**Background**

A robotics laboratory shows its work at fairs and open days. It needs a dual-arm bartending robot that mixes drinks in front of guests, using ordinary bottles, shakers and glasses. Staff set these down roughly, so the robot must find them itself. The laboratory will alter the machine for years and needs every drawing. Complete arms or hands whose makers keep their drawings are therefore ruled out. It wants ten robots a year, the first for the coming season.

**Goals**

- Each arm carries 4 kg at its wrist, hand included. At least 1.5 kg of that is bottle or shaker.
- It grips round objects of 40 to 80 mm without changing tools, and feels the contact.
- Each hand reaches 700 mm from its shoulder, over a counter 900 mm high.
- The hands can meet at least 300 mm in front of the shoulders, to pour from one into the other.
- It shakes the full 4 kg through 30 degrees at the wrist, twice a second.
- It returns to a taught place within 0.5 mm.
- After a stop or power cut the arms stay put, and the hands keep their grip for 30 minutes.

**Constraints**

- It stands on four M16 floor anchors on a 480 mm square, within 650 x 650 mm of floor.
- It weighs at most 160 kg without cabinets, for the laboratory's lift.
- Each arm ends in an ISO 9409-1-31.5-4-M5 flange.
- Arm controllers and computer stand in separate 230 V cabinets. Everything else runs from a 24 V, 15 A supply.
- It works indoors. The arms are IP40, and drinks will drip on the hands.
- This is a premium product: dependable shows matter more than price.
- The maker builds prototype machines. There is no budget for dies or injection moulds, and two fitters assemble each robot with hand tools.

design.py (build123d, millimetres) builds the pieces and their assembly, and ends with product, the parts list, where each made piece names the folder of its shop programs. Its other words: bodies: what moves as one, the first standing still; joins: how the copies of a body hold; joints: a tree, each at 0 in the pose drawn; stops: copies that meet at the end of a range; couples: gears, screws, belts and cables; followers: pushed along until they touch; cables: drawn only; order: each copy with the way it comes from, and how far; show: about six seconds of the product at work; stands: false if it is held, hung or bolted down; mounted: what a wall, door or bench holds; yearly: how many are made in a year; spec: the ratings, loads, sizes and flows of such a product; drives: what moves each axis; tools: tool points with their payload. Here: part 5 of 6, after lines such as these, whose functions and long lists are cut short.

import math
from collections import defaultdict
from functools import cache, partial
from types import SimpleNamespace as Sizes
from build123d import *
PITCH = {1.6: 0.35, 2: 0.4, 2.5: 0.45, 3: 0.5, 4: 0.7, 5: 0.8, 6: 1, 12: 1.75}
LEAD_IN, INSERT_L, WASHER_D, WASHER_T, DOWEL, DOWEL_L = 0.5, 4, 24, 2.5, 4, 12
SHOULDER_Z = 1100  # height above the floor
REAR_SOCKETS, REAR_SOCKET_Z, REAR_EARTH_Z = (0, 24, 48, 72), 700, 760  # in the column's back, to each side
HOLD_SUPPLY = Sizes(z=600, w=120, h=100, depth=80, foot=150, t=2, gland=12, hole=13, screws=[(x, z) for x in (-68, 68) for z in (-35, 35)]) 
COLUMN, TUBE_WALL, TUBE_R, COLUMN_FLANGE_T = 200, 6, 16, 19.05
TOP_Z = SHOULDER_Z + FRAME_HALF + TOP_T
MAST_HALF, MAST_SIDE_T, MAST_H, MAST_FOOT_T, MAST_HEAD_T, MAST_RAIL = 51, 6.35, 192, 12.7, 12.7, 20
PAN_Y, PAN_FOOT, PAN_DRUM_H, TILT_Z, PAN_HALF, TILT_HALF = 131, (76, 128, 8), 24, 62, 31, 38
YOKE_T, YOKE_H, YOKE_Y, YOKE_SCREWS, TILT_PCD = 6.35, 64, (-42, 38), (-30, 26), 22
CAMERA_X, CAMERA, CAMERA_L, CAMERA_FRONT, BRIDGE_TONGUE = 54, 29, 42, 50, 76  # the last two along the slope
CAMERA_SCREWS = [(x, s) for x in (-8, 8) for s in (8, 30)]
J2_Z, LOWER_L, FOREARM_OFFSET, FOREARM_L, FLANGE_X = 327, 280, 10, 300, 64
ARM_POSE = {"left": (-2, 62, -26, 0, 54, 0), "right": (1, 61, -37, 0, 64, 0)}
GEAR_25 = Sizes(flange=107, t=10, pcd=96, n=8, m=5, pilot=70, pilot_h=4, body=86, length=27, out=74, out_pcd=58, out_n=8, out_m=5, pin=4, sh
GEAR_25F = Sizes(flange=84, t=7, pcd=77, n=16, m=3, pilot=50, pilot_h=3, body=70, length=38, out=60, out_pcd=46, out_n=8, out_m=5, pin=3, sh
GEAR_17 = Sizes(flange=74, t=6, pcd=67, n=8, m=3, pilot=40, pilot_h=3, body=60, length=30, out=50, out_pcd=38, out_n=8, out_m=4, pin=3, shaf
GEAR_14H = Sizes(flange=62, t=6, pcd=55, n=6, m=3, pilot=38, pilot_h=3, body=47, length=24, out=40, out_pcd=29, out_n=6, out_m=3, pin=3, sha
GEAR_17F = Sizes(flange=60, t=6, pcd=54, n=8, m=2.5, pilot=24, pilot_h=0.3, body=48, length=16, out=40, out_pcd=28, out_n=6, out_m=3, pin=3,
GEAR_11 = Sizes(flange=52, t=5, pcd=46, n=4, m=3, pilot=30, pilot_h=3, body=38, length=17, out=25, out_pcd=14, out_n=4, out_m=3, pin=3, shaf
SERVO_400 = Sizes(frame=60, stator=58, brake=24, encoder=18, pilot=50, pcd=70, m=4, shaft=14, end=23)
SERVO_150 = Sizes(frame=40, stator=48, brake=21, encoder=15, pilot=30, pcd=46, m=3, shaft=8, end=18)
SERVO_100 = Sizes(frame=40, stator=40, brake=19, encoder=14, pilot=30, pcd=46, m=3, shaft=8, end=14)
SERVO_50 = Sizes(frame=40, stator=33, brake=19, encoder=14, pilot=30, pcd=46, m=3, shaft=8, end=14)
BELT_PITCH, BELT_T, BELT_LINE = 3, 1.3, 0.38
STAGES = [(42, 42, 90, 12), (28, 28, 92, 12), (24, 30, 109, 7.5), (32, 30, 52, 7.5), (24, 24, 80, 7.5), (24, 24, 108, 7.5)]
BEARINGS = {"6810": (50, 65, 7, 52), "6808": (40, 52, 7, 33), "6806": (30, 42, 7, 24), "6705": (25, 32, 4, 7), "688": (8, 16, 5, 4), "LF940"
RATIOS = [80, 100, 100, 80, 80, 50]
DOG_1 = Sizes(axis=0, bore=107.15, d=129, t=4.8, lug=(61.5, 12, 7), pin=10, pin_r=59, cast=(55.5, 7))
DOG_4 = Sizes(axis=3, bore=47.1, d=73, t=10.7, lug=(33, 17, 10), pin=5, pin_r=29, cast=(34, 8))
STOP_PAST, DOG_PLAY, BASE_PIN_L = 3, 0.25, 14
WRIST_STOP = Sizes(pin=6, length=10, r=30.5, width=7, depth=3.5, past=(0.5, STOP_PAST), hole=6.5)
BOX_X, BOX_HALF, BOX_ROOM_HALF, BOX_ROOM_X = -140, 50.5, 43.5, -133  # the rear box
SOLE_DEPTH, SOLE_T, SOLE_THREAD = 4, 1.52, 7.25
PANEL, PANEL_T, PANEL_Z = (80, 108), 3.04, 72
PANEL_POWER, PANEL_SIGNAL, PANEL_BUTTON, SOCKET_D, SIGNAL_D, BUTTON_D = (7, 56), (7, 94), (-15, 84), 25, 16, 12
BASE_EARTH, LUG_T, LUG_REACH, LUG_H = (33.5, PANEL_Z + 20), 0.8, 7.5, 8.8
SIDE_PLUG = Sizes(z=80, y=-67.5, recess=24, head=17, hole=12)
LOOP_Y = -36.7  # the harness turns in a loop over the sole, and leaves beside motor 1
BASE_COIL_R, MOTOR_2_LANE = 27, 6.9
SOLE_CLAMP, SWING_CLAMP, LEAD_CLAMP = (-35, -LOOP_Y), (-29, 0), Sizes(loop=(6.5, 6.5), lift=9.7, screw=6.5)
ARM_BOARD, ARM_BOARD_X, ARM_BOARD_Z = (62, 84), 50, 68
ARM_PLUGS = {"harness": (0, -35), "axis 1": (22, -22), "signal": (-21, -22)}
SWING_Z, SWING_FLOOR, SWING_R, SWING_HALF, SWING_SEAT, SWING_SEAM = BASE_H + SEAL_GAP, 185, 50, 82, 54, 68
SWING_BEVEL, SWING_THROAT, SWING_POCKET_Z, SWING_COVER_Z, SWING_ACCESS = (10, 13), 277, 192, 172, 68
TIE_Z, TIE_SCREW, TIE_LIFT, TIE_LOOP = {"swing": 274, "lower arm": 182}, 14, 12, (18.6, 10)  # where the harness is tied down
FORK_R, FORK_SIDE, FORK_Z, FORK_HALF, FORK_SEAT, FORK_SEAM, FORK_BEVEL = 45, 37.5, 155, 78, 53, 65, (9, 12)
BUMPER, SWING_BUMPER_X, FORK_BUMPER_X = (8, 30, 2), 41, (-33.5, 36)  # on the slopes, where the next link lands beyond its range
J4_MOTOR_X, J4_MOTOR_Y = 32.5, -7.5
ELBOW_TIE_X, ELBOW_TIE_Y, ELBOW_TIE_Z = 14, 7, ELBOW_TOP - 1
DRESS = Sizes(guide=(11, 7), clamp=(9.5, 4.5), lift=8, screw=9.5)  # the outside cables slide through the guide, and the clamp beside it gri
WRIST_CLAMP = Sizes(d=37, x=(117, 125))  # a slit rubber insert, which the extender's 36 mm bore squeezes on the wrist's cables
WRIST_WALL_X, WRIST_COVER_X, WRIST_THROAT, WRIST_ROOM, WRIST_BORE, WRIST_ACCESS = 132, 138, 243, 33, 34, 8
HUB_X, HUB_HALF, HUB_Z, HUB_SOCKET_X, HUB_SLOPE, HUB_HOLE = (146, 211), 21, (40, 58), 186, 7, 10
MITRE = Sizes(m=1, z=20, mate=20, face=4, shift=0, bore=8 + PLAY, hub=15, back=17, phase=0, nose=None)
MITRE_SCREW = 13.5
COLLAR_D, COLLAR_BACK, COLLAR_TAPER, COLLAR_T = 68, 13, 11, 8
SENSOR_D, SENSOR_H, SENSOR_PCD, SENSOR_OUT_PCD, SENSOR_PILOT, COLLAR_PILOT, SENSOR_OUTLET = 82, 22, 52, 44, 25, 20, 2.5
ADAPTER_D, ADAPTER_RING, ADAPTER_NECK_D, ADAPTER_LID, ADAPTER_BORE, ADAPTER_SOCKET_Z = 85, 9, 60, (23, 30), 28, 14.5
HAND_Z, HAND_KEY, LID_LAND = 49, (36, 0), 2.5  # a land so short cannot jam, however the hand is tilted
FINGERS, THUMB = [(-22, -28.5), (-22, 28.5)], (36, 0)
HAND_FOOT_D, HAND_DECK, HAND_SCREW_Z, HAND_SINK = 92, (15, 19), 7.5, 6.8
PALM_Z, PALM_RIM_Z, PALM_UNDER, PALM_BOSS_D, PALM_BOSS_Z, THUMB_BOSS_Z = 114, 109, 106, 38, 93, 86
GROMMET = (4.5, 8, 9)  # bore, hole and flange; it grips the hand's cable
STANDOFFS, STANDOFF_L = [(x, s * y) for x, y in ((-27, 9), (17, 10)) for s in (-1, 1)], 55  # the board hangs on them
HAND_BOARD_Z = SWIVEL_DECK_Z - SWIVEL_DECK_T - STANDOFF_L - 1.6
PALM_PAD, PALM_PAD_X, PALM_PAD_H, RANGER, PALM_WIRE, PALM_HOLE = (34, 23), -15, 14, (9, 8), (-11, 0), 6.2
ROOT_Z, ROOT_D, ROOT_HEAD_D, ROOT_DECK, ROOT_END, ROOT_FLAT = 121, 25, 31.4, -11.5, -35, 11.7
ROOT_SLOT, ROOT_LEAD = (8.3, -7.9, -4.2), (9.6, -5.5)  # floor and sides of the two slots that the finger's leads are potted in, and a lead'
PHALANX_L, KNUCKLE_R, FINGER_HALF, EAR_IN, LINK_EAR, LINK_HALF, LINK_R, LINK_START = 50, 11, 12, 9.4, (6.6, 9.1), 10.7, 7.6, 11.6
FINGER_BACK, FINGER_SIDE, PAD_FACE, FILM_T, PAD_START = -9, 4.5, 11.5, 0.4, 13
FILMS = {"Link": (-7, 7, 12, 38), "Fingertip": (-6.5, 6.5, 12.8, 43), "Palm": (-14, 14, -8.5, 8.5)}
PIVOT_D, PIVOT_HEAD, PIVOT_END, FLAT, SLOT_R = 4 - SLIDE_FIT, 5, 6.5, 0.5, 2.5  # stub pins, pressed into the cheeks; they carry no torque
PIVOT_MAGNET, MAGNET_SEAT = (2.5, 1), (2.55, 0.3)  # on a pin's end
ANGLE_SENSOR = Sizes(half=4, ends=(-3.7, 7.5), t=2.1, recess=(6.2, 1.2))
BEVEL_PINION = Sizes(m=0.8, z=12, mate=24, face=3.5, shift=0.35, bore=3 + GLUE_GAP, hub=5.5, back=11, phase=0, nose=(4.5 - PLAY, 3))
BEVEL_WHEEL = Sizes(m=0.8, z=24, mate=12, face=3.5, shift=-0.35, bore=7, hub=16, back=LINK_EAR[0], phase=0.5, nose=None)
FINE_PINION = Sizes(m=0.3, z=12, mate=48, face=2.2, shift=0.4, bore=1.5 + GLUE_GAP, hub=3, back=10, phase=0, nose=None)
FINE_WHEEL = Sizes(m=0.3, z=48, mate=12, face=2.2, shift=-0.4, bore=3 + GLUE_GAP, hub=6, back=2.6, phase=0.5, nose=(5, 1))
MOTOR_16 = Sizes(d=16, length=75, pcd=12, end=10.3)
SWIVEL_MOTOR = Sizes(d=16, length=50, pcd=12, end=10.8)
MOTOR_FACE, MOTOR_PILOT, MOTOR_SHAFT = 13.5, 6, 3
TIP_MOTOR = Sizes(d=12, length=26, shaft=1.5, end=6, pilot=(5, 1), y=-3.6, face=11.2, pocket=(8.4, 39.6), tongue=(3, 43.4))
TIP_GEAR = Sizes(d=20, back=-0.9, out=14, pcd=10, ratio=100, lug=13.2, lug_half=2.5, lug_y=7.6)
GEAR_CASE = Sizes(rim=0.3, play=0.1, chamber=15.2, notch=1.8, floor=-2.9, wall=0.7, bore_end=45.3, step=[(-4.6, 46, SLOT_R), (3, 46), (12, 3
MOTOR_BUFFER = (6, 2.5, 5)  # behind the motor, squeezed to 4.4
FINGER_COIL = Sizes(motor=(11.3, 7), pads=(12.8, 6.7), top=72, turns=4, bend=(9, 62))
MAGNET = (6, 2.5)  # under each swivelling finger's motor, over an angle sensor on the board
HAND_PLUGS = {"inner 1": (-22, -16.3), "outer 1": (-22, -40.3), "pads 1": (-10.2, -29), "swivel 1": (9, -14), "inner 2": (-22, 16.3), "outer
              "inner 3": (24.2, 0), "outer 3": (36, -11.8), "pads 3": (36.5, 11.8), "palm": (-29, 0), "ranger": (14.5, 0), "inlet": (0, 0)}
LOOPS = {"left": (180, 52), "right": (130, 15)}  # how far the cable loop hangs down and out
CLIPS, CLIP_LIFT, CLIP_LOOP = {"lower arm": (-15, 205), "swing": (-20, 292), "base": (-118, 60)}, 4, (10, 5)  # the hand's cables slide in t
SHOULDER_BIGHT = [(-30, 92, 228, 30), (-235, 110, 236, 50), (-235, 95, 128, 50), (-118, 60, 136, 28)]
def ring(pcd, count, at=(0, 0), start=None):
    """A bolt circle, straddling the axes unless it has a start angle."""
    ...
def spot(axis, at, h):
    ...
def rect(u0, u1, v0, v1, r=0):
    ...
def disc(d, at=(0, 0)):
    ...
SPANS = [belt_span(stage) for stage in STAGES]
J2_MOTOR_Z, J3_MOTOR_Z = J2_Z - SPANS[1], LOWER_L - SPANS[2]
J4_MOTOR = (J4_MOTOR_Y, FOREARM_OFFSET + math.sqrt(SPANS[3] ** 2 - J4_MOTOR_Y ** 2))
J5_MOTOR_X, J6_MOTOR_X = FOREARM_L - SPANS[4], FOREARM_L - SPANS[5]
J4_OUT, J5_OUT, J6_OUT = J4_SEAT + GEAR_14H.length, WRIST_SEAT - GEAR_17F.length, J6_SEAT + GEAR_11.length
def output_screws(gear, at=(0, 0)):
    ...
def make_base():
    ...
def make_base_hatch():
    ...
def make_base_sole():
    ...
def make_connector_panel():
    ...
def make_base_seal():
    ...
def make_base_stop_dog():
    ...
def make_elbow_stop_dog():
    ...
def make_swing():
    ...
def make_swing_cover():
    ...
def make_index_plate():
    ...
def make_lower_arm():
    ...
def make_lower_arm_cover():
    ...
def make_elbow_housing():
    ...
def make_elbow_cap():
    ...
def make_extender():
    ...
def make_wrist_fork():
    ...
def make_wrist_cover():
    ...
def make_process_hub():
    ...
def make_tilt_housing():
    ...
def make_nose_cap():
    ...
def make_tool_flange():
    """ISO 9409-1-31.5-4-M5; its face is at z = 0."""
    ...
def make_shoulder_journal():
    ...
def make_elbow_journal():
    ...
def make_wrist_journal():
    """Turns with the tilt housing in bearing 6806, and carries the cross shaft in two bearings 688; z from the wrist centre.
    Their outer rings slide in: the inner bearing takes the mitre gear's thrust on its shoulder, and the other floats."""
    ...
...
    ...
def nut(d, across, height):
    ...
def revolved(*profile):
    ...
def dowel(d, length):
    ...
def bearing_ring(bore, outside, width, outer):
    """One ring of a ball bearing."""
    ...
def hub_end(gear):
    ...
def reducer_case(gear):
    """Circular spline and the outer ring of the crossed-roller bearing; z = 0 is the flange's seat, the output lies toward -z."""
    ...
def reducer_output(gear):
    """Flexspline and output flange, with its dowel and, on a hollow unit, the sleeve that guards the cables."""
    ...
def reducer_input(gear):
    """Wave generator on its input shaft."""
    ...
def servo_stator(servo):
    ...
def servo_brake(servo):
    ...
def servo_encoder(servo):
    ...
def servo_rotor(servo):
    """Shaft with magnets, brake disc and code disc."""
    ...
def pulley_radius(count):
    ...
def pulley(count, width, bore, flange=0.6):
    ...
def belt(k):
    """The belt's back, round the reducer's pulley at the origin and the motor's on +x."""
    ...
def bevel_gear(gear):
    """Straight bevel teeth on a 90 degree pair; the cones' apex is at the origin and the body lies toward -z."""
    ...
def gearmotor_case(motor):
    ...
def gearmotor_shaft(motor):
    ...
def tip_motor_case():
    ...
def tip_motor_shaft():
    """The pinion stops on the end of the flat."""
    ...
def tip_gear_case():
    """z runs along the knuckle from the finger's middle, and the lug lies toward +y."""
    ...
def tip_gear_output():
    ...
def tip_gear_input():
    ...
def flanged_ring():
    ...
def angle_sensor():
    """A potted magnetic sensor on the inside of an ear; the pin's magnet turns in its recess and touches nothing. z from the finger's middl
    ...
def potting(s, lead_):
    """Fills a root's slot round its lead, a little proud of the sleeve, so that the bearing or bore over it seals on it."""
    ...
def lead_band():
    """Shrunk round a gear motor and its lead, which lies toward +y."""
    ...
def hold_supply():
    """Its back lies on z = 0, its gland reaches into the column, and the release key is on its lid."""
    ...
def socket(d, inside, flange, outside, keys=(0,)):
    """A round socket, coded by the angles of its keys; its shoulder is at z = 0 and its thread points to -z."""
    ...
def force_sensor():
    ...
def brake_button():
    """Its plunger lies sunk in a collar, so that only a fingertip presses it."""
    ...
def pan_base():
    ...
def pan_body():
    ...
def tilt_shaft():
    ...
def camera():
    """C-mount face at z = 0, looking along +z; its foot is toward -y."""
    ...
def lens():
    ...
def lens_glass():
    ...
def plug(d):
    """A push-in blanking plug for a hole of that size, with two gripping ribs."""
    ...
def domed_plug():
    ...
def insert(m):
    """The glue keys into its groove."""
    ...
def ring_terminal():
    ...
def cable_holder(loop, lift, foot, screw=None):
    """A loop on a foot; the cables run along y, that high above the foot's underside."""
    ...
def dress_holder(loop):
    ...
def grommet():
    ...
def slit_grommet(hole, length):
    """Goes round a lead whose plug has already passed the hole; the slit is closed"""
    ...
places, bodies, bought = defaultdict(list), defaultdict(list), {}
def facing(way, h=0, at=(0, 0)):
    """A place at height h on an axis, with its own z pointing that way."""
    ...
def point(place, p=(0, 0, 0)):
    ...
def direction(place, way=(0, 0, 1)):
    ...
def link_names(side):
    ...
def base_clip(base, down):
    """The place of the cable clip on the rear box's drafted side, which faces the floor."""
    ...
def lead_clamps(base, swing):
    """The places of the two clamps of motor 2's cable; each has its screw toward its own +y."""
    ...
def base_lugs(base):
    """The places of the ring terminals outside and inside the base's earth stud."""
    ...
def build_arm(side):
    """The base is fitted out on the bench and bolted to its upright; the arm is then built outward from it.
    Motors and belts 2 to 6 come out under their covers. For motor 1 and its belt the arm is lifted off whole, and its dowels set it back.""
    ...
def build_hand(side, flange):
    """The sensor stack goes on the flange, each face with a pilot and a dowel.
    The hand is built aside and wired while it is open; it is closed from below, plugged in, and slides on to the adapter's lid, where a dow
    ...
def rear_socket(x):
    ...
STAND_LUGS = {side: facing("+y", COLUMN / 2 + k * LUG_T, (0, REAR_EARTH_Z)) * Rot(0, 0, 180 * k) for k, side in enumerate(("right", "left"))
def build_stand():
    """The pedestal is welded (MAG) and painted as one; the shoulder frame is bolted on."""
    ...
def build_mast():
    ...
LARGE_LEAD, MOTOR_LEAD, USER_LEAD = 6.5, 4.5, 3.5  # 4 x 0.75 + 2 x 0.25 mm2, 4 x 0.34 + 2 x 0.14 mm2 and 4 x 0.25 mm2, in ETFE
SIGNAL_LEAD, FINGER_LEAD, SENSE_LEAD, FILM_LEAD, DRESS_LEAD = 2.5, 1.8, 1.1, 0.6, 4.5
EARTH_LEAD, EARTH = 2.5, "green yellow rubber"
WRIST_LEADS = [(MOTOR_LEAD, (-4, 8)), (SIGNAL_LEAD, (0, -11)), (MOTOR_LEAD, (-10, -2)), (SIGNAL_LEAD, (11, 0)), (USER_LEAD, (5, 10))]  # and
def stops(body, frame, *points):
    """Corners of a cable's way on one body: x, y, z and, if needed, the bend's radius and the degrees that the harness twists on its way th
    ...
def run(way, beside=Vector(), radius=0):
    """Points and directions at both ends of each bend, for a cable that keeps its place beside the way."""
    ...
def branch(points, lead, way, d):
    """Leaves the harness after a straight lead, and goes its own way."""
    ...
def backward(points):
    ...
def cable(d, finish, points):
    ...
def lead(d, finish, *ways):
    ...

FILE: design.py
def wire_arm(side, frames):
    """One harness of loose, greased cables runs along axes 1 to 4; motor 2's signal cable and the two cables of each of motors 3 to 6 leave it in the motor's link.

    It is tied on the sole, the swing and the lower arm, and clamped in the extender, so no twist reaches a plug. That leaves 310 mm to twist in at axis 1 and 270 mm at axis 4,
    and there the cores lie loose in a braided sleeve; the loop over the sole gives the length that this takes."""
    base, swing, lower, elbow, fore = (partial(stops, body, frame) for body, frame in zip(link_names(side), frames[:5]))
    inlet, plug_x, motor_x, q = BOX_X - PANEL_T + 11, ARM_BOARD_X - 4, -SPANS[0], ARM_POSE[side]
    (power_y, power_z), loop_z, floor = PANEL_POWER, SOLE_DEPTH + TIE_LIFT, SWING_FLOOR + 8.6
    plugs = {name: (-u, ARM_BOARD_Z + v) for name, (u, v) in ARM_PLUGS.items()}
    start = base((0, 0, 110))
    to_socket = base((0, 0, loop_z, 18), (0, LOOP_Y, loop_z, 18), (0, LOOP_Y, power_z, 21.5), (-115, LOOP_Y, power_z, 16.5), (-115, power_y - 5, power_z, 16.5), (inlet, power_y - 5, power_z))
    to_board = base((0, 0, 76, 30), (0, 7, 58, 30), (0, 7, plugs["harness"][1], 16), (plug_x, *plugs["harness"]))
    to_motor_2 = start + swing((0, 0, floor, 16, q[0]))
    to_motor_3 = to_motor_2 + swing((0, -39, floor, 16), (0, -SWING_SEAT - TIE_LIFT, 213, 16), (0, -SWING_SEAT - TIE_LIFT, J2_Z, 16)) + lower((0, -10, 0, 16, q[1]), (0, -10, 50, 40))
    to_motor_4 = to_motor_3 + lower((0, -21, 110, 16), (0, -FORK_SEAT - TIE_LIFT, 166, 16), (0, -FORK_SEAT - TIE_LIFT, LOWER_L, 16))
    to_wrist = to_motor_4 + elbow((0, 0, FOREARM_OFFSET, 17, q[2])) + fore((J4_OUT - 1, 0, 0, 0, 90), (J4_OUT, 0, 0))
    top, under = SERVO_50.frame / 2, J4_MOTOR[1] - SERVO_100.frame / 2
    clamped = [fore((WRIST_CLAMP.x[0] - 1.2 * d, *at)) for d, at in WRIST_LEADS]
    lanes = [  # size, place in the harness, how far it goes in it, then its lead and its own way
        (SIGNAL_LEAD, (4.6, 6), to_motor_2 + swing((0, -26, floor)), 12, swing((4.6, -41, J2_MOTOR_Z - 24.4))),
        (MOTOR_LEAD, (6.7, -0.3), to_motor_3 + lower((0, -14, 70)), 10, lower((10, 12, 115), (10, 12, J3_MOTOR_Z - top))),
        (SIGNAL_LEAD, (6, 3.3), to_motor_3 + lower((0, -14, 70)), 10, lower((17, -12, 95), (13, -22, 115), (13, -22, J3_MOTOR_Z - 7))),
        (MOTOR_LEAD, (-6.7, -0.3), to_motor_4 + elbow((0, -44, 3.3)), 20, elbow((-5, -18, under))),
        (SIGNAL_LEAD, (-6, 3.3), to_motor_4 + elbow((0, -44, 3.3)), 14, elbow((-31, -9, 4), (-31, J4_MOTOR_Y, under + 5))),
        (MOTOR_LEAD, (-2.3, -1.7), to_wrist, 7, clamped[0] + fore((131, *WRIST_LEADS[0][1]), (150, -4, 27), (J5_MOTOR_X - 12, -4, 27), (J5_MOTOR_X - 2, 0, top))),
        (SIGNAL_LEAD, (3.1, 1.9), to_wrist, 6, clamped[1] + fore((131, *WRIST_LEADS[1][1]), (151, -8, -26), (J5_MOTOR_X - 16, -26, -26), (J5_MOTOR_X - 6, -27, -14))),
        (MOTOR_LEAD, (2.3, -1.7), to_wrist, 7, clamped[2] + fore((J6_MOTOR_X - top, *WRIST_LEADS[2][1]))),
        (SIGNAL_LEAD, (-3.1, 1.9), to_wrist, 2, clamped[3] + fore((131, *WRIST_LEADS[3][1]), (148, 24, 0), (J6_MOTOR_X - 15, 24, 0))),
        (USER_LEAD, (0, 1.7), to_wrist, 15, clamped[4] + fore((131, *WRIST_LEADS[4][1]), (150, 8, 26.5), (HUB_SOCKET_X, 0, 26.5), (HUB_SOCKET_X, 0, HUB_Z[1] - 9))),
    ]
    for d, at, way, straight, own in lanes:
        beside = Vector(direction(frames[0], (*at, 0)))
        finish, source = ("green rubber", to_board) if d == SIGNAL_LEAD else ("orange rubber", to_socket)
        cable(d, finish, backward(run(start + source, beside)) + branch(run(way, beside), straight, own, d))
    lead(LARGE_LEAD, "orange rubber", base((inlet, power_y + 2.5, power_z - 5), (motor_x - SERVO_400.frame / 2, power_y + 2.5, power_z - 5)))

    # Motor 2's thick cable has 700 mm between its two clamps, most of it in a loose coil, so axis 1 twists it by 330 degrees a metre at most
    (low_clamp, high_clamp), r, level = lead_clamps(*frames[:2]), BASE_COIL_R, SWING_FLOOR + LEAD_CLAMP.lift
    corners, heights = [(r, r), (r, -r), (-r, -r), (-r, r)] * 3, (14, 27, 41, 43, 45, 47, 49, 51, 53, 55, 57, 59)
    coil = [(*at, z, 22 if z < heights[-1] else 0) for at, z in zip(corners, heights)]
    lead(LARGE_LEAD, "orange rubber", base((inlet, power_y + 7, power_z + 1), (-123, power_y + 7, power_z + 1), (-102, -LOOP_Y, power_z + 1), (-80, -LOOP_Y, power_z + 1)),
         stops("stand", low_clamp, (0, 17, LEAD_CLAMP.lift), (0, -8, LEAD_CLAMP.lift)), base(*coil, (0, MOTOR_2_LANE, 100)), swing((0, MOTOR_2_LANE, level)),
         stops(f"{side} swing", high_clamp, (0, 28, LEAD_CLAMP.lift)), swing((-53, 2, level + 44), (-SERVO_400.frame / 2, 2, level + 44)))
    lead(SIGNAL_LEAD, "green rubber", base((plug_x, *plugs["axis 1"]), (36, *plugs["axis 1"]), (35, -20, 8), (10, 14, 8), (-25, 8, 14, 30), (motor_x + 24, 8, 14)))
    y, z = PANEL_SIGNAL
    lead(USER_LEAD, "grey rubber", base((inlet, y, z), (-118, y, z), (-118, 37, z - 22), (14, 37, z - 22), (34, *plugs["signal"]), (plug_x, *plugs["signal"])))
    lead(SIGNAL_LEAD, "grey rubber", base((inlet, *PANEL_BUTTON), (-118, *PANEL_BUTTON), (-118, power_y, power_z + 10), (inlet, power_y, power_z + 10)))

    # Earth: from the power socket to the base's stud, and from there to the column's
    outer, inner, column = (partial(stops, "stand", lug) for lug in (*base_lugs(frames[0]), STAND_LUGS[side]))
    barrel = (LUG_REACH, 0, LUG_H)
    lead(EARTH_LEAD, EARTH, inner(barrel, (LUG_REACH, 0, 21)), base((BOX_ROOM_X + 21, power_y + 6, power_z + 8), (inlet, power_y + 6, power_z + 8)))
    lead(EARTH_LEAD, EARTH, outer(barrel, (LUG_REACH, 0, 35, 15)), base((BOX_X - 35, BASE_EARTH[0], -15, 15)), column((LUG_REACH, 0, 30, 15), barrel))


def wire_hand(side, frames, hand, fingers):
    body, up, out = f"{side} hand", 1 if side == "left" else -1, 1 if side == "right" else -1
    palm, board = partial(stops, body, hand), HAND_BOARD_Z + 1.6 + 4.5

    def down(name, z=44):
        return palm((*HAND_PLUGS[name], z), (*HAND_PLUGS[name], board))

    def past_motor(points, name, d):
        """From the foot of the thumb's root, which doesn't swivel, past its motor to a socket."""
        x, y, _ = (hand.inverse() * Pos(points[-1][1])).position
        middle = Vector(THUMB) + sum(((Vector(p) - Vector(THUMB)).normalized() for p in ((x, y), HAND_PLUGS[name])), Vector()).normalized() * 13.5
        return branch(points, 4, palm((middle.X, middle.Y, 60)) + down(name), d)

    def round_motor(points, name, d):
        """From a swivelling root, in over four loose turns down round its motor, to a socket."""
        lobe, (r, pitch), (drop, bend) = FINGERS[int(name[-1]) - 1], FINGER_COIL.motor if d == FINGER_LEAD else FINGER_COIL.pads, FINGER_COIL.bend
        top, plug_ = (Vector(*p[:2]) - Vector(lobe) for p in (point(hand.inverse(), points[-1][1]), HAND_PLUGS[name]))
        start, end = (math.degrees(math.atan2(p.Y, p.X)) for p in (top, plug_))
        sense = math.copysign(1, lobe[1])
        sweep = 360 * FINGER_COIL.turns + (sense * (end - start)) % 360 - 2 * bend
        count, turns = round(sweep / 72), []
        for k in range(count + 1):
            place = hand * Pos(*lobe, FINGER_COIL.top - pitch * sweep / 360 * k / count) * Rot(0, 0, start + sense * (bend + sweep * k / count)) * Pos(top.length + (r - top.length) * min((k + 0.3) / 2, 1), 0, 0)
            turns.append((body if k else points[-1][0], place.position, Vector(direction(place, (0, sense * 2 * math.pi * r, -pitch))).normalized()))
        foot = max(FINGER_COIL.top - pitch * sweep / 360 - drop, board + 1)
        return points + turns + run(down(name, foot))

    # A lead crosses each knuckle on its axis, so that its length does not change as the finger bends; the fingertip's runs between the angle sensor and the gear case's wall
    for k, (on_root, name, places_) in enumerate(fingers, 1):
        root, link, tip = (partial(stops, b, f) for b, f in zip((on_root, name + " link", name + " tip"), places_))
        (x, y), outlet, film_x, foot = ROOT_LEAD, 12 - MOTOR_FACE - MOTOR_16.length, LINK_R + FILM_T / 2, FINGER_COIL.top + FINGER_COIL.bend[0] - ROOT_Z
        gap, onward = (GEAR_CASE.floor - GEAR_CASE.wall + ANGLE_SENSOR.t - LINK_EAR[0]) / 2, past_motor if on_root == body else round_motor
        if on_root == body:
            lead(FINGER_LEAD, "black rubber", root((MOTOR_16.d / 2, 0, outlet)), down(f"inner {k}", ROOT_Z + outlet - 4))
        else:  # the motor's own lead rises under its band to the top of the coil
            beside = (MOTOR_16.d + FINGER_LEAD) / 2
            way = root((0, MOTOR_16.d / 2, outlet), (0, beside, outlet + 2), (0, beside, foot - 2 * FINGER_COIL.bend[0]))
            cable(FINGER_LEAD, "black rubber", round_motor(run(way, radius=3.1 * FINGER_LEAD), f"inner {k}", FINGER_LEAD))
        for d, finish, socket_, way in (
                (FINGER_LEAD, "black rubber", f"outer {k}", link((-1, -1.5, PHALANX_L - TIP_MOTOR.face - TIP_MOTOR.length), (-1, -1.5, 1.7)) + root((x, -3, -1.1), (x, y, -9), (x, y, foot))),
                (SENSE_LEAD, "#b87a2a plastic", f"pads {k}", link((film_x, 1, FILMS["Link"][2]), (film_x, 1, 9.5), (0, 1, 1)) + root((-x, -2.5, -1), (-x, y, -8), (-x, y, foot)))):
            cable(d, finish, onward(run(way, radius=3.1 * d), socket_, d))
        lead(FILM_LEAD, "#b87a2a plastic", tip((FINGER_SIDE + FILM_T / 2, gap, FILMS["Fingertip"][2]), (FINGER_SIDE + FILM_T / 2, gap, 10)), link((0, gap, PHALANX_L), (film_x + 0.2, gap, 42.5), (film_x + 0.2, gap, FILMS["Link"][3])))
        lead(FILM_LEAD, "#b87a2a plastic", link((ANGLE_SENSOR.half, -5.5, PHALANX_L - 1), (film_x + 0.2, -5.5, 43), (film_x + 0.2, -5.5, FILMS["Link"][3])))
        lead(FILM_LEAD, "#b87a2a plastic", link((ANGLE_SENSOR.half, -5.5, 5), (film_x + 0.2, -5.5, 8), (film_x + 0.2, -5.5, FILMS["Link"][2])))
    for k, (x, y) in enumerate(SWIVEL_MOTORS, 1):
        lead(FINGER_LEAD, "black rubber", palm((x + SWIVEL_MOTOR.d / 2, y, 46)), down(f"swivel {k}", 42))
    lead(FILM_LEAD, "#b87a2a plastic", palm((*PALM_WIRE, PALM_Z), (*PALM_WIRE, 72)), down("palm"))
    for y, finish in ((-0.7, "red rubber"), (0.7, "black rubber")):
        x, plug_y = HAND_PLUGS["ranger"]
        lead(SENSE_LEAD, finish, palm(*((RANGER[0], RANGER[1] + y, z) for z in (PALM_Z - 8, 76)), *((x, plug_y + y, z) for z in (50, board))))

    # The hand's and the force sensor's cables go over the collar, hang in a loop, slide through the elbow's guide, and stand in a spare turn before the clamp beside it.
    # The wrist draws on that turn, which is heat-set and springs back. Each has at least 1080 mm from its outlet to the clamp, and 960 mm of it outside the turn when that is
    # drawn tight; axis 6 at 400 degrees takes 760 mm, and 890 mm with axis 5 bent away. Where axes 4 and 6 add up, their sum is kept within 400 degrees.
    # From the clamp they go through three clips, and hang behind the column. Between the clips on swing and base each has 510 mm; wound round the swing at the end of axis 1 it takes 490.
    base, swing, lower, elbow, fore, _, flange = (partial(stops, b, f) for b, f in zip(link_names(side), frames))
    (drop, swung), entry = LOOPS[side], COLLAR_T + SENSOR_H + ADAPTER_SOCKET_Z
    starts = [flange((0, 0, HAND_Z + HAND_DECK[0]), (0, 0, entry), (ADAPTER_NECK_D / 2 + 28, 0, entry)), flange(*((SENSOR_D / 2 + SENSOR_OUTLET + x, 0, COLLAR_T + SENSOR_H / 2) for x in (0, 21)))]
    for k, start in enumerate(starts):
        gap, socket_ = 5 * k, partial(stops, "stand", rear_socket(out * REAR_SOCKETS[-1 - k]))
        beside, (lower_x, lower_z), (swing_x, swing_z) = 2.5 - gap, CLIPS["lower arm"], CLIPS["swing"]
        guide, clamp, level = up * (beside + ELBOW_TIE_Y), up * (beside - ELBOW_TIE_Y), ELBOW_TIE_Z + DRESS.lift
        spare = elbow((50, guide, level, 25), (-42, guide, level, 42), (-50, guide - up * 40, 188, 50), (66, clamp - up * 30, 188, 50), (72, clamp, level, 42), (-20 - beside, clamp, level, 20 + beside))
        under_lower = lower(*((lower_x + beside, -up * (FORK_HALF + CLIP_LIFT), lower_z + along, 30) for along in (23, -23)))
        under_swing = swing(*((swing_x + beside, -up * (SWING_HALF + CLIP_LIFT), swing_z + along, 30) for along in (28, -28)))
        under_base = stops("stand", base_clip(frames[0], -up), (beside, up * 45, CLIP_LIFT, 30), (beside, -up * (28 + gap), CLIP_LIFT, 15))
        bight = base(*((x + beside, -up * (down_ + gap), z, r) for x, down_, z, r in SHOULDER_BIGHT))
        sag = stops("stand", Pos(), (out * (90 - gap), 140, REAR_SOCKET_Z - 220 + gap, 30), (out * (80 - gap), 215 + 2 * gap, REAR_SOCKET_Z - 220 + gap, 30), (out * REAR_SOCKETS[-1 - k], 215 + 2 * gap, REAR_SOCKET_Z + 20 * k, 30))
        lead(DRESS_LEAD, "black rubber", start, flange((48, up * 42, -4 - gap), (-39, up * 39, -4 - gap, 37), (-39, -up * 30, -6 - gap, 40)),
             fore((FOREARM_L + 35 - gap, -up * (drop + 30), swung + gap, 44), (210, -up * (drop - 45), 66 + gap, 90), (130, guide, 70, 50)),
             spare, elbow((-35 - beside, -up * (72 + gap), 78, 25)), lower((-25 - gap, -up * (94 + gap), 272, 25)), under_lower, lower((-30 - gap, -up * 125, 50, 70)),
             under_swing, bight, under_base, sag, socket_((0, 0, 50, 30), (0, 0, 13)))


def wire_head(pan, eyes):
    stand, back = partial(stops, "stand", Pos()), PAN_Y + PAN_FOOT[1] / 2
    for eye, s in zip(eyes, (-1, 1)):
        socket_ = partial(stops, "stand", rear_socket(s * REAR_SOCKETS[1]))
        lead(DRESS_LEAD, "black rubber", stops("head", eye, (-6, 4, -CAMERA_L - 12), (-6, 4, -CAMERA_L - 50, 25)),
             stand((s * 30, back + 35, TOP_Z + MAST_H + 110, 45), (s * 14, back + 20, TOP_Z + MAST_H - 45, 40), (s * 10, 0, TOP_Z + 75, 45), (s * 10, 0, SHOULDER_Z - 60, 45), (s * 14, 150, SHOULDER_Z - 90, 45)),
             socket_((0, 0, 80, 40), (0, 0, 13)))
    lead(DRESS_LEAD, "black rubber", stops("stand", pan, (-12, 48, 16), (-12, 88, 16, 22)), stops("stand", rear_socket(0), (0, 0, 90, 40), (0, 0, 13)))


def wire_hold_supply():
    """Inside the column, from the unit's gland to the backs of the hands' sockets."""
    gland = partial(stops, "stand", facing("+y", COLUMN / 2 - 2 * TUBE_WALL, (0, HOLD_SUPPLY.z)))
    for s in (-1, 1):
        lead(DRESS_LEAD, "black rubber", gland((s * 2.5, 0, 0), (s * 2.5, 0, -25)), stops("stand", rear_socket(s * REAR_SOCKETS[-1]), (0, 0, -37), (0, 0, -9)))


shoulder_frame = build_stand()
ARMS = {side: build_arm(side) for side in ARM_POSE}
for side, frames in ARMS.items():
    wire_arm(side, frames)
    wire_hand(side, frames, *build_hand(side, frames[-1]))
wire_head(*build_mast())
wire_hold_supply()


# ================================================================ what is bought
def buy(piece, name, grams, finish, material="steel", threads=()):
    bought[piece] = {"bought": name, "grams": grams, "finish": finish, "material": material, **({"threads": list(threads)} if threads else {})}


def threads(m, axis, face, end, pattern=((0, 0),), pitch=None, male=False):
    return [{"male": male, "d": m, "pitch": pitch or PITCH[m], "from": list(spot(axis, at, face)), "to": list(spot(axis, at, end))} for at in pattern]

for k, (gear, size, grams) in enumerate(((GEAR_25, "25 hollow", 1650), (GEAR_25F, "25 flat", 980), (GEAR_17, "17", 650), (GEAR_14H, "14 hollow", 400), (GEAR_17F, "17 flat", 330), (GEAR_11, "11", 190))):
    filling = "oil-filled for 7500 rpm" if k < 2 else "greased"  # grease would hold the size 25 units to 5600 rpm, and they take in 6100
    unit = f"strain wave reducer size {size}, {RATIOS[k]}:1, {filling}, sealed, with crossed-roller output bearing"
    output = 0.2 if gear is GEAR_11 else 0.35  # of the unit's mass
    buy(f"Reducer {k + 1} case", unit, round((0.85 - output) * grams), "blackened steel")
    buy(f"Reducer {k + 1} output", unit, round(output * grams), "steel", threads=threads(gear.out_m, "z", -gear.length, hub_end(gear) - 1.5, output_screws(gear)))
    buy(f"Reducer {k + 1} input", unit, round(0.15 * grams), "steel")
for watts, servo, torque, grams in ((400, SERVO_400, 1.27, 1600), (150, SERVO_150, 0.48, 700), (100, SERVO_100, 0.32, 550), (50, SERVO_50, 0.16, 460)):
    unit = f"AC servo motor for robot joints, 200 V {watts} W {torque} Nm, 7000 rpm, with 24 V spring brake and absolute encoder"
    buy(f"Servo {watts} W stator", unit, round(0.55 * grams), "black paint", threads=threads(servo.m, "z", 0, -9, ring(servo.pcd, 4)))
    buy(f"Servo {watts} W brake", unit, round(0.22 * grams), "steel")
    buy(f"Servo {watts} W encoder", unit, round(0.05 * grams), "dark red plastic", "PBT-GF30")
    buy(f"Servo {watts} W rotor", unit, round(0.18 * grams), "steel")
for piece, motor, unit, grams in (("Gearmotor 16", MOTOR_16, "brushless gear motor 16 mm 24 V 25 W, 150:1, 0.75 Nm at 200 rpm, 1.1 Nm peak, with Hall sensors and ball bearings", 78),
                                  ("Swivel gearmotor", SWIVEL_MOTOR, "DC gear motor 16 mm 24 V 8 W, 0.3 Nm, with encoder", 50)):
    buy(piece + " case", unit, grams - 1, "steel", threads=threads(1.6, "z", 0, -4, motor_screws(motor)))
    buy(piece + " shaft", unit, 1, "steel")
for part, grams in (("case", 11), ("shaft", 2)):  # 2.6 mNm x 400 x 68 % = 0.7 Nm, and 40000 rpm / 400 = 600 degrees a second
    buy("Finger motor " + part, "brushless motor 12 x 26 mm 24 V 11 W, 2.6 mNm at 40000 rpm, with Hall sensors", grams, "steel")
for part, grams, finish in (("case", 9, "blackened steel"), ("output", 5, "steel"), ("input", 2, "steel")):
    buy("Finger reducer " + part, f"strain wave reducer size 5 flat, {TIP_GEAR.ratio}:1, 0.9 Nm, 1.4 Nm peak, 10000 rpm, with output bearing", grams, finish,
        threads=threads(1.6, "z", EAR_IN, EAR_IN - 4, ring(TIP_GEAR.pcd, 3, start=-90)) * (part == "output"))
buy("Angle sensor", "potted magnetic angle sensor 11.2 x 8 x 2.1, 360 degrees, 3.3 V, analogue output", 0.3, "black plastic", "PBT-GF30")
for piece, size in (("Swivel magnet", MAGNET), ("Pivot magnet", PIVOT_MAGNET)):  # magnetised across their diameter
    bought[piece] = {"bought": "MAGNET {}x{}".format(*size)}
buy("Motor buffer", "rubber block {} x {} x {}, 60 Shore A".format(*MOTOR_BUFFER), 0.1, "black rubber", "silicone")
for piece in ("Motor lead", "Pad lead"):
    buy(piece + " potting", f"food-grade RTV silicone potting, for the {piece.lower()}", 0.2, "light grey rubber", "silicone")
buy("Lead band", "adhesive-lined heat-shrink sleeve 24 x 6", 0.1, "black rubber", "rubber EPDM")
buy("Hold supply", "DC back-up module 24 V in, 12.8 V 10 A out, LiFePO4 5 Ah with protection, thermistor, charger, fuses, diodes and release key", 1200, "light grey paint", "aluminium")
buy("Standoff M3x55", "hexagon standoff M3 x 55, tapped at both ends", 3.6, "aluminium", "aluminium", threads(3, "z", 0, 8) + threads(3, "z", STANDOFF_L, STANDOFF_L - 8))
for size, (bore, outside, width, grams) in BEARINGS.items():
    kind = {"688": "-2Z C3", "6705": "-2RS", "LF940": ""}.get(size, "-2RS C3")  # C3 leaves play once the rings are pressed; those that face a joint's gap have rubber seals
    for part, share in (("outer", 0.65), ("inner", 0.35)):
        buy(f"Bearing {size} {part}", f"ball bearing {size}{kind}, {bore} x {outside} x {width}", round(share * grams, 1), "steel")
for small, large, count, width in STAGES:
    buy(f"Belt {count * BELT_PITCH}", f"toothed belt {count * BELT_PITCH}-3GT-{6 if width < 10 else 9}", round(count * width / 160), "black rubber", "rubber CR")
for piece in [p for p in places if "pulley" in p.lower()]:
    count, bore = (int(word.rstrip("T")) for word in piece.split()[-3::2])
    middle, flanges = next(width for *sizes, _, width in STAGES if count in sizes) / 2, "no flanges" if piece.startswith("Plain") else "two flanges"
    bought[piece] = {"bought": f"timing pulley 3GT {count}T bore {bore}, {flanges}, with flat and M3 hole", "finish": "aluminium", "material": "aluminium", "threads": threads(3, "x", -pulley_radius(count), FLAT - bore / 2, [(0, middle)])}
for piece, gear, hub, grams in (("Mitre gear", MITRE, "bore 8 with flat", 11), ("Bevel pinion", BEVEL_PINION, "bore 3 with flat, ground nose", 2), ("Bevel wheel", BEVEL_WHEEL, "square hub", 4.5),
                                ("Fine bevel pinion", FINE_PINION, "bore 1.5 with flat", 0.2), ("Fine bevel wheel", FINE_WHEEL, "bore 3 with flat", 1.1)):
    buy(piece, f"hardened bevel gear module {gear.m}, {gear.z} teeth, {hub}", grams, "#6b5a48 paint", "case-hardening steel 16MnCr5",
        threads(3, "x", -MITRE.hub / 2, FLAT - 4, [(0, -MITRE_SCREW)]) * (gear is MITRE))
buy("Swing plug", f"blanking plug {SWING_ACCESS}", 9, "white rubber", "rubber EPDM")
buy("Wrist plug", f"blanking plug {WRIST_ACCESS}", 0.3, "light grey rubber", "rubber EPDM")
buy("Bumper", "self-adhesive rubber bumper {} x {} x {}".format(*BUMPER), 0.6, "black rubber", "rubber NBR")
buy("Grommet", f"rubber strain-relief grommet {GROMMET[0]} x {GROMMET[1]}", 0.7, "black rubber", "rubber EPDM")
buy("Hub grommet", f"slit rubber grommet for a {HUB_HOLE} mm hole", 0.3, "black rubber", "rubber EPDM")
buy("Lead grommet", f"slit rubber grommet for a {PALM_HOLE} mm hole", 0.1, "black rubber", "rubber EPDM")
buy("Harness tie", "cable tie with screw foot for M3", 1.5, "black plastic", "PA6")
buy("Lead clamp", f"rubber-lined cable clamp for {LARGE_LEAD} mm, with screw foot for M3", 1, "black plastic", "PA6")
buy("Cable clamp", f"rubber-lined cable clamp for 2 x {DRESS_LEAD} mm, with screw foot for M3", 1, "black plastic", "PA6")
buy("Cable guide", "cable guide ring {} x {}, with screw foot for M3".format(*DRESS.guide), 1, "white plastic", "PA6")
buy("Wrist lead clamp", f"slit rubber gland insert {WRIST_CLAMP.d} x 8, for five cables", 9, "black rubber", "rubber NBR")
buy("Base plug", f"domed blanking plug {SIDE_PLUG.hole}", 1, "white rubber", "rubber EPDM")
buy("Cable clip", "self-adhesive cable clip", 0.7, "white plastic", "PA6")
buy("Ring terminal", "crimp ring terminal M4, angled, 2.5 mm2", 1, "zinc steel", "copper")
buy("Base socket", "keyed round socket M25, 26 poles, 250 V 10 A", 45, "zinc steel", "zinc", threads(SOCKET_D, "z", 0, -11, pitch=1.5, male=True))
buy("Base signal socket", "keyed round socket M16, 8 poles, 60 V 3 A", 18, "zinc steel", "zinc", threads(SIGNAL_D, "z", 0, -11, pitch=1.5, male=True))
for piece, code in (("Signal socket", "A-coded, 8 poles, 30 V 2 A"), ("Hand socket", "Y-coded, 4 poles of 6 A and 4 for data, 30 V"), ("Camera socket", "X-coded, 8 poles, for USB")):
    buy(piece, f"round socket M12, {code}", 10, "black plastic", "PA6", threads(12, "z", 0, -9, pitch=1, male=True))
buy("Brake button", "push button M12 with guard collar, 24 V 5 A, hold to release the brakes", 12, "chrome", "brass", threads(BUTTON_D, "z", 0, -11, pitch=1, male=True))
buy("Lock nut M16", "lock nut M16 x 1.5", 3, "zinc steel", "brass", threads(SIGNAL_D, "z", 0, 3, pitch=1.5))
buy("Lock nut M25", "lock nut M25 x 1.5", 7, "zinc steel", "brass", threads(SOCKET_D, "z", 0, 4, pitch=1.5))
buy("Lock nut M12", "lock nut M12 x 1", 2, "zinc steel", "brass", threads(12, "z", 0, 3, pitch=1))
buy("Force sensor", "six-axis force and torque sensor 500 N 20 Nm, 24 V 1.5 W", 300, "#26262a paint", "aluminium", threads(4, "z", SENSOR_H, SENSOR_H - 8, ring(SENSOR_OUT_PCD, 4)))
for piece in ("Link", "Fingertip", "Palm"):
    buy(piece + " sensor", f"tactile sensor array on polyimide film, {piece.lower()} size, 3.3 V", 0.4, "black plastic", "PET")
buy("Laser ranger", "miniature laser range and proximity sensor, 3.3 V", 1, "black plastic", "PC")
unit = "pan-tilt unit 24 V 13 W, two worm-geared stepper motors with encoders"
buy("Pan-tilt base", unit, 450, "black paint", "aluminium")
buy("Pan-tilt body", unit, 800, "black paint", "aluminium")
buy("Pan-tilt shaft", unit, 100, "black paint", "aluminium", [t for s in (-1, 1) for t in threads(3, "x", s * TILT_HALF, s * (TILT_HALF - 6.5), ring(TILT_PCD, 4))])
buy("Camera", "industrial camera 29 mm, C-mount, USB 5 V 3 W", 80, "aluminium", "aluminium",
    threads(3, "y", -CAMERA / 2, 4 - CAMERA / 2, [(x, -back) for x, back in CAMERA_SCREWS]) + threads(25.4, "z", 0, -6, pitch=0.794))
buy("Lens", "C-mount zoom lens", 230, "#222226 paint", "aluminium", threads(25.4, "z", 0, -4, pitch=0.794, male=True))
buy("Lens glass", "C-mount zoom lens", 20, "#1d2a38 plastic", "glass")
for m in (2, 3):  # resin doesn't melt, so these are the kind that is glued in
    buy(f"Insert M{m}", f"grooved brass bush M{m} x {INSERT_L}, for bonding", round(m / 15, 2), "brass", "brass", threads(m, "z", 0, -INSERT_L))
for kind, standard in (("Dowel", "ISO2338"), ("Nut", "ISO4032"), ("Washer", "ISO7089"), ("Set screw", "ISO4026")):
    bought.update({piece: {"bought": f"{standard} {piece.split()[-1]}"} for piece in places if piece.startswith(kind + " ")})


def copies(piece, shape):
    return [place * shape for place in places[piece]]


if __name__ == "__main__":
    assembly = Compound(children=[
        *copies("Floor plate", make_floor_plate()),  # Floor plate
        *copies("Column", make_column()),  # Column
        *copies("Column flange", make_column_flange()),  # Column flange
        *copies("Gusset", make_gusset()),  # Gusset
        *copies("Shoulder frame", make_shoulder_frame()),  # Shoulder frame
        *copies("Top plate", make_top_plate()),  # Top plate
        *copies("Mast foot", make_mast_foot()),  # Mast foot
        *copies("Mast side", make_mast_side()),  # Mast side
        *copies("Mast head", make_mast_head()),  # Mast head
        *copies("Camera yoke", make_camera_yoke()),  # Camera yoke
        *copies("Camera bridge", make_camera_bridge()),  # Camera bridge
        *copies("Base", make_base()),  # Base
        *copies("Base hatch", make_base_hatch()),  # Base hatch
        *copies("Base sole", make_base_sole()),  # Base sole
        *copies("Connector panel", make_connector_panel()),  # Connector panel
        *copies("Base seal", make_base_seal()),  # Base seal
        *copies("Base stop dog", make_base_stop_dog()),  # Base stop dog
        *copies("Measurement board", make_measurement_board()),  # Measurement board
        *copies("Swing", make_swing()),  # Swing
        *copies("Swing cover", make_swing_cover()),  # Swing cover
        *copies("Index plate", make_index_plate()),  # Index plate
        *copies("Shoulder journal", make_shoulder_journal()),  # Shoulder journal
        *copies("Lower arm", make_lower_arm()),  # Lower arm
        *copies("Lower arm cover", make_lower_arm_cover()),  # Lower arm cover
        *copies("Elbow journal", make_elbow_journal()),  # Elbow journal
        *copies("Elbow housing", make_elbow_housing()),  # Elbow housing
        *copies("Elbow cap", make_elbow_cap()),  # Elbow cap
        *copies("Elbow stop dog", make_elbow_stop_dog()),  # Elbow stop dog
        *copies("Extender", make_extender()),  # Extender
        *copies("Wrist fork", make_wrist_fork()),  # Wrist fork
        *copies("Wrist cover", make_wrist_cover()),  # Wrist cover
        *copies("Process hub", make_process_hub()),  # Process hub
        *copies("Tilt housing", make_tilt_housing()),  # Tilt housing
        *copies("Wrist journal", make_wrist_journal()),  # Wrist journal
        *copies("Bearing housing", make_bearing_housing()),  # Bearing housing
        *copies("Cross shaft", make_cross_shaft()),  # Cross shaft
        *copies("Nose cap", make_nose_cap()),  # Nose cap
        *copies("Tool flange", make_tool_flange()),  # Tool flange
        *copies("Large motor plate", make_large_motor_plate()),  # Large motor plate
        *copies("Small motor plate", make_small_motor_plate()),  # Small motor plate
        *copies("Elbow motor plate", make_elbow_motor_plate()),  # Elbow motor plate
        *copies("Sensor collar", make_sensor_collar()),  # Sensor collar
        *copies("Hand adapter", make_hand_adapter()),  # Hand adapter
        *copies("Hand foot", make_hand_foot()),  # Hand foot
        *copies("Hand rib", make_hand_rib()),  # Hand rib
        *copies("Hand board", make_hand_board()),  # Hand board
        *copies("Palm", make_palm()),  # Palm
        *copies("Thumb shell", make_thumb_shell()),  # Thumb shell
        *copies("Back shell", make_back_shell()),  # Back shell
        *copies("Swivel deck", make_swivel_deck()),  # Swivel deck
        *copies("Swivel wheel", make_swivel_wheel()),  # Swivel wheel
        *copies("Swivel pinion", make_swivel_pinion()),  # Swivel pinion
        *copies("Finger root", make_finger_root()),  # Finger root
        *copies("Pinion bridge", make_pinion_bridge()),  # Pinion bridge
        *copies("Finger link", make_finger_link()),  # Finger link
        *copies("Gear case", make_gear_case()),  # Gear case
        *copies("Link shell", make_link_shell()),  # Link shell
        *copies("Fingertip fork", make_fingertip_fork()),  # Fingertip fork
        *copies("Fingertip shell", make_fingertip_shell()),  # Fingertip shell
        *copies("Pivot pin", make_pivot_pin()),  # Pivot pin
        *copies("Link pad", make_link_pad()),  # Link pad
        *copies("Fingertip pad", make_fingertip_pad()),  # Fingertip pad
        *copies("Palm pad", make_palm_pad()),  # Palm pad
        *copies("Reducer 1 case", reducer_case(GEAR_25)),  # Reducer 1 case
        *copies("Reducer 1 output", reducer_output(GEAR_25)),  # Reducer 1 output
        *copies("Reducer 1 input", reducer_input(GEAR_25)),  # Reducer 1 input
        *copies("Reducer 2 case", reducer_case(GEAR_25F)),  # Reducer 2 case
        *copies("Reducer 2 output", reducer_output(GEAR_25F)),  # Reducer 2 output
        *copies("Reducer 2 input", reducer_input(GEAR_25F)),  # Reducer 2 input
        *copies("Reducer 3 case", reducer_case(GEAR_17)),  # Reducer 3 case
        *copies("Reducer 3 output", reducer_output(GEAR_17)),  # Reducer 3 output
        *copies("Reducer 3 input", reducer_input(GEAR_17)),  # Reducer 3 input
        *copies("Reducer 4 case", reducer_case(GEAR_14H)),  # Reducer 4 case
        *copies("Reducer 4 output", reducer_output(GEAR_14H)),  # Reducer 4 output
        *copies("Reducer 4 input", reducer_input(GEAR_14H)),  # Reducer 4 input
        *copies("Reducer 5 case", reducer_case(GEAR_17F)),  # Reducer 5 case
        *copies("Reducer 5 output", reducer_output(GEAR_17F)),  # Reducer 5 output
        *copies("Reducer 5 input", reducer_input(GEAR_17F)),  # Reducer 5 input
        *copies("Reducer 6 case", reducer_case(GEAR_11)),  # Reducer 6 case
        *copies("Reducer 6 output", reducer_output(GEAR_11)),  # Reducer 6 output
        *copies("Reducer 6 input", reducer_input(GEAR_11)),  # Reducer 6 input
        *copies("Servo 400 W stator", servo_stator(SERVO_400)),  # Servo 400 W stator
        *copies("Servo 400 W brake", servo_brake(SERVO_400)),  # Servo 400 W brake
        *copies("Servo 400 W encoder", servo_encoder(SERVO_400)),  # Servo 400 W encoder
        *copies("Servo 400 W rotor", servo_rotor(SERVO_400)),  # Servo 400 W rotor
        *copies("Servo 150 W stator", servo_stator(SERVO_150)),  # Servo 150 W stator
        *copies("Servo 150 W brake", servo_brake(SERVO_150)),  # Servo 150 W brake
        *copies("Servo 150 W encoder", servo_encoder(SERVO_150)),  # Servo 150 W encoder
        *copies("Servo 150 W rotor", servo_rotor(SERVO_150)),  # Servo 150 W rotor
        *copies("Servo 100 W stator", servo_stator(SERVO_100)),  # Servo 100 W stator
        *copies("Servo 100 W brake", servo_brake(SERVO_100)),  # Servo 100 W brake
        *copies("Servo 100 W encoder", servo_encoder(SERVO_100)),  # Servo 100 W encoder
        *copies("Servo 100 W rotor", servo_rotor(SERVO_100)),  # Servo 100 W rotor
        *copies("Servo 50 W stator", servo_stator(SERVO_50)),  # Servo 50 W stator
        *copies("Servo 50 W brake", servo_brake(SERVO_50)),  # Servo 50 W brake
        *copies("Servo 50 W encoder", servo_encoder(SERVO_50)),  # Servo 50 W encoder
        *copies("Servo 50 W rotor", servo_rotor(SERVO_50)),  # Servo 50 W rotor
        *copies("Pulley 42T bore 32", pulley(42, STAGES[0][3], 32)),  # Pulley 42T bore 32
        *copies("Pulley 28T bore 14", pulley(28, STAGES[0][3], 14)),  # Pulley 28T bore 14
        *copies("Pulley 30T bore 8", pulley(30, STAGES[2][3], 8)),  # Pulley 30T bore 8
        *copies("Pulley 24T bore 8", pulley(24, STAGES[2][3], 8)),  # Pulley 24T bore 8
        *copies("Pulley 30T bore 20", pulley(30, STAGES[2][3], 20)),  # Pulley 30T bore 20
        *copies("Plain pulley 42T bore 14", pulley(42, STAGES[0][3], 14, 0)),  # Plain pulley 42T bore 14
        *copies("Plain pulley 28T bore 14", pulley(28, STAGES[1][3], 14, 0)),  # Plain pulley 28T bore 14
        *copies("Plain pulley 24T bore 8", pulley(24, STAGES[2][3], 8, 0)),  # Plain pulley 24T bore 8
        *copies("Plain pulley 32T bore 8", pulley(32, STAGES[3][3], 8, 0)),  # Plain pulley 32T bore 8
        *copies("Belt 270", belt(0)),  # Belt 270
        *copies("Belt 276", belt(1)),  # Belt 276
        *copies("Belt 327", belt(2)),  # Belt 327
        *copies("Belt 156", belt(3)),  # Belt 156
        *copies("Belt 240", belt(4)),  # Belt 240
        *copies("Belt 324", belt(5)),  # Belt 324
        *copies("Gearmotor 16 case", gearmotor_case(MOTOR_16)),  # Gearmotor 16 case
        *copies("Gearmotor 16 shaft", gearmotor_shaft(MOTOR_16)),  # Gearmotor 16 shaft
        *copies("Finger motor case", tip_motor_case()),  # Finger motor case
        *copies("Finger motor shaft", tip_motor_shaft()),  # Finger motor shaft
        *copies("Finger reducer case", tip_gear_case()),  # Finger reducer case
        *copies("Finger reducer output", tip_gear_output()),  # Finger reducer output
        *copies("Finger reducer input", tip_gear_input()),  # Finger reducer input
        *copies("Angle sensor", angle_sensor()),  # Angle sensor
        *copies("Pivot magnet", plate(disc(PIVOT_MAGNET[0]), PIVOT_MAGNET[1])),  # Pivot magnet
        *copies("Swivel magnet", plate(disc(MAGNET[0]), MAGNET[1])),  # Swivel magnet
        *copies("Motor buffer", plate(Face.make_rect(*MOTOR_BUFFER[:2]), MOTOR_BUFFER[2])),  # Motor buffer
        *copies("Motor lead potting", potting(1, FINGER_LEAD)),  # Motor lead potting
        *copies("Pad lead potting", potting(-1, SENSE_LEAD)),  # Pad lead potting
        *copies("Lead band", lead_band()),  # Lead band
        *copies("Hold supply", hold_supply()),  # Hold supply
        *copies("Swivel gearmotor case", gearmotor_case(SWIVEL_MOTOR)),  # Swivel gearmotor case
        *copies("Swivel gearmotor shaft", gearmotor_shaft(SWIVEL_MOTOR)),  # Swivel gearmotor shaft
        *copies("Bearing 6810 outer", bearing_ring(*BEARINGS["6810"][:3], True)),  # Bearing 6810 outer
        *copies("Bearing 6810 inner", bearing_ring(*BEARINGS["6810"][:3], False)),  # Bearing 6810 inner
        *copies("Bearing 6808 outer", bearing_ring(*BEARINGS["6808"][:3], True)),  # Bearing 6808 outer
        *copies("Bearing 6808 inner", bearing_ring(*BEARINGS["6808"][:3], False)),  # Bearing 6808 inner
        *copies("Bearing 6806 outer", bearing_ring(*BEARINGS["6806"][:3], True)),  # Bearing 6806 outer
        *copies("Bearing 6806 inner", bearing_ring(*BEARINGS["6806"][:3], False)),  # Bearing 6806 inner
        *copies("Bearing 6705 outer", bearing_ring(*BEARINGS["6705"][:3], True)),  # Bearing 6705 outer
        *copies("Bearing 6705 inner", bearing_ring(*BEARINGS["6705"][:3], False)),  # Bearing 6705 inner
        *copies("Bearing 688 outer", bearing_ring(*BEARINGS["688"][:3], True)),  # Bearing 688 outer
        *copies("Bearing 688 inner", bearing_ring(*BEARINGS["688"][:3], False)),  # Bearing 688 inner
        *copies("Bearing LF940 outer", flanged_ring()),  # Bearing LF940 outer
        *copies("Bearing LF940 inner", bearing_ring(*BEARINGS["LF940"][:3], False)),  # Bearing LF940 inner
        *copies("Mitre gear", bevel_gear(MITRE)),  # Mitre gear
        *copies("Bevel pinion", bevel_gear(BEVEL_PINION)),  # Bevel pinion
        *copies("Bevel wheel", bevel_gear(BEVEL_WHEEL)),  # Bevel wheel
        *copies("Fine bevel pinion", bevel_gear(FINE_PINION)),  # Fine bevel pinion
        *copies("Fine bevel wheel", bevel_gear(FINE_WHEEL)),  # Fine bevel wheel
        *copies("Swing plug", plug(SWING_ACCESS)),  # Swing plug
        *copies("Wrist plug", plug(WRIST_ACCESS)),  # Wrist plug
        *copies("Base socket", socket(SOCKET_D, 11, 32, 18)),  # Base socket
        *copies("Signal socket", socket(12, 9, 16, 13)),  # Signal socket
        *copies("Hand socket", socket(12, 9, 16, 13, (0, 120, 240))),  # Hand socket
        *copies("Camera socket", socket(12, 9, 16, 13, (45, 135, 225, 315))),  # Camera socket
        *copies("Base signal socket", socket(SIGNAL_D, 11, 20, 15)),  # Base signal socket
        *copies("Brake button", brake_button()),  # Brake button
        *copies("Lock nut M16", nut(SIGNAL_D, 19, 3)),  # Lock nut M16
        *copies("Lock nut M25", nut(SOCKET_D, 29, 4)),  # Lock nut M25
        *copies("Lock nut M12", nut(12, 15, 3)),  # Lock nut M12
        *copies("Force sensor", force_sensor()),  # Force sensor
        *copies("Link sensor", film("Link")),  # Link sensor
        *copies("Fingertip sensor", film("Fingertip")),  # Fingertip sensor
        *copies("Palm sensor", film("Palm")),  # Palm sensor
        *copies("Laser ranger", revolved((0, -8), (6.1, -8), (6.1, 0), (7.5, 0), (7.5, 0.8), (0, 0.8))),  # Laser ranger
        *copies("Pan-tilt base", pan_base()),  # Pan-tilt base
        *copies("Pan-tilt body", pan_body()),  # Pan-tilt body
        *copies("Pan-tilt shaft", tilt_shaft()),  # Pan-tilt shaft
        *copies("Camera", camera()),  # Camera
        *copies("Lens", lens()),  # Lens
        *copies("Lens glass", lens_glass()),  # Lens glass
        *copies("Dowel 6x20", dowel(6, 20)),  # Dowel 6x20
        *copies("Dowel 5x12", dowel(5, 12)),  # Dowel 5x12
        *copies("Dowel 4x12", dowel(DOWEL, DOWEL_L)),  # Dowel 4x12
        *copies("Dowel 5x16", dowel(DOG_4.pin, 16)),  # Dowel 5x16
        *copies("Dowel 6x10", dowel(WRIST_STOP.pin, WRIST_STOP.length)),  # Dowel 6x10
        *copies("Dowel 10x14", dowel(DOG_1.pin, BASE_PIN_L)),  # Dowel 10x14
        *copies("Washer M12", revolved((13, 0), (WASHER_D, 0), (WASHER_D, WASHER_T), (13, WASHER_T))),  # Washer M12
        *copies("Nut M3", nut(3, 5.5, 2.4)),  # Nut M3
        *copies("Nut M12", nut(12, 18, 10.8)),  # Nut M12
        *copies("Nut M4", nut(4, 7, 3.2)),  # Nut M4
        *copies("Ring terminal", ring_terminal()),  # Ring terminal
        *copies("Standoff M3x55", nut(3, 5.5, STANDOFF_L)),  # Standoff M3x55
        *copies("Harness tie", cable_holder(TIE_LOOP, TIE_LIFT, rect(-5, TIE_SCREW + 4, -3.5, 3.5, 2), (TIE_SCREW, 0))),  # Harness tie
        *copies("Lead clamp", cable_holder(LEAD_CLAMP.loop, LEAD_CLAMP.lift, rect(-4.5, 4.5, -2, LEAD_CLAMP.screw + 3.5, 0.5), (0, LEAD_CLAMP.screw))),  # Lead clamp
        *copies("Cable guide", dress_holder(DRESS.guide)),  # Cable guide
        *copies("Cable clamp", dress_holder(DRESS.clamp)),  # Cable clamp
        *copies("Wrist lead clamp", plate(disc(WRIST_CLAMP.d), WRIST_CLAMP.x[1] - WRIST_CLAMP.x[0], *((d, [at]) for d, at in WRIST_LEADS))),  # Wrist lead clamp
        *copies("Base plug", domed_plug()),  # Base plug
        *copies("Cable clip", cable_holder(CLIP_LOOP, CLIP_LIFT, rect(-7, 7, -5, 5, 1.5))),  # Cable clip
        *copies("Bumper", plate(rect(-BUMPER[0] / 2, BUMPER[0] / 2, -BUMPER[1] / 2, BUMPER[1] / 2, 2), BUMPER[2])),  # Bumper
        *copies("Grommet", grommet()),  # Grommet
        *copies("Hub grommet", slit_grommet(HUB_HOLE, HUB_Z[0] - WRIST_ROOM)),  # Hub grommet
        *copies("Lead grommet", slit_grommet(PALM_HOLE, PALM_Z - PALM_UNDER)),  # Lead grommet
        *copies("Insert M2", insert(2)),  # Insert M2
        *copies("Insert M3", insert(3)),  # Insert M3
        *copies("Set screw M2x2", set_screw(2, 2)),  # Set screw M2x2
        *copies("Set screw M3x3", set_screw(3, 3)),  # Set screw M3x3
        *copies("Set screw M3x4", set_screw(3, 4)),  # Set screw M3x4
        *copies("Screw M1.6x4", cap_screw(1.6, 4)),  # Screw M1.6x4
        *copies("Screw M2x5", cap_screw(2, 5)),  # Screw M2x5
        *copies("Screw M2x10", cap_screw(2, 10)),  # Screw M2x10
        *copies("Screw M2.5x8", cap_screw(2.5, 8)),  # Screw M2.5x8
        *copies("Screw M3x6", cap_screw(3, 6)),  # Screw M3x6
        *copies("Button screw M3x8", button_screw(3, 8)),  # Button screw M3x8
        *copies("Screw M3x8", cap_screw(3, 8)),  # Screw M3x8
        *copies("Screw M3x10", cap_screw(3, 10)),  # Screw M3x10
        *copies("Countersunk screw M3x10", sunk_screw(3, 10)),  # Countersunk screw M3x10
        *copies("Screw M3x12", cap_screw(3, 12)),  # Screw M3x12
        *copies("Screw M3x14", cap_screw(3, 14)),  # Screw M3x14
        *copies("Screw M3x16", cap_screw(3, 16)),  # Screw M3x16
        *copies("Screw M3x20", cap_screw(3, 20)),  # Screw M3x20
        *copies("Button screw M4x6", button_screw(4, 6)),  # Button screw M4x6
        *copies("Screw M4x6", cap_screw(4, 6)),  # Screw M4x6
        *copies("Screw M4x8", cap_screw(4, 8)),  # Screw M4x8
        *copies("Screw M4x10", cap_screw(4, 10)),  # Screw M4x10
        *copies("Screw M4x12", cap_screw(4, 12)),  # Screw M4x12
        *copies("Screw M4x14", cap_screw(4, 14)),  # Screw M4x14
        *copies("Screw M4x16", cap_screw(4, 16)),  # Screw M4x16
        *copies("Screw M4x20", cap_screw(4, 20)),  # Screw M4x20
        *copies("Screw M5x10", cap_screw(5, 10)),  # Screw M5x10
        *copies("Button screw M5x16", button_screw(5, 16)),  # Button screw M5x16
        *copies("Screw M5x18", cap_screw(5, 18)),  # Screw M5x18
        *copies("Screw M5x20", cap_screw(5, 20)),  # Screw M5x20
        *copies("Countersunk screw M6x20", sunk_screw(6, 20)),  # Countersunk screw M6x20
        *copies("Screw M12x40", cap_screw(12, 40)),  # Screw M12x40
        *copies("Screw M12x55", cap_screw(12, 55)),  # Screw M12x55
    ])

WHITE, BLACK, SILVER = "#e6e5e1 paint", "black anodised aluminium", "aluminium"
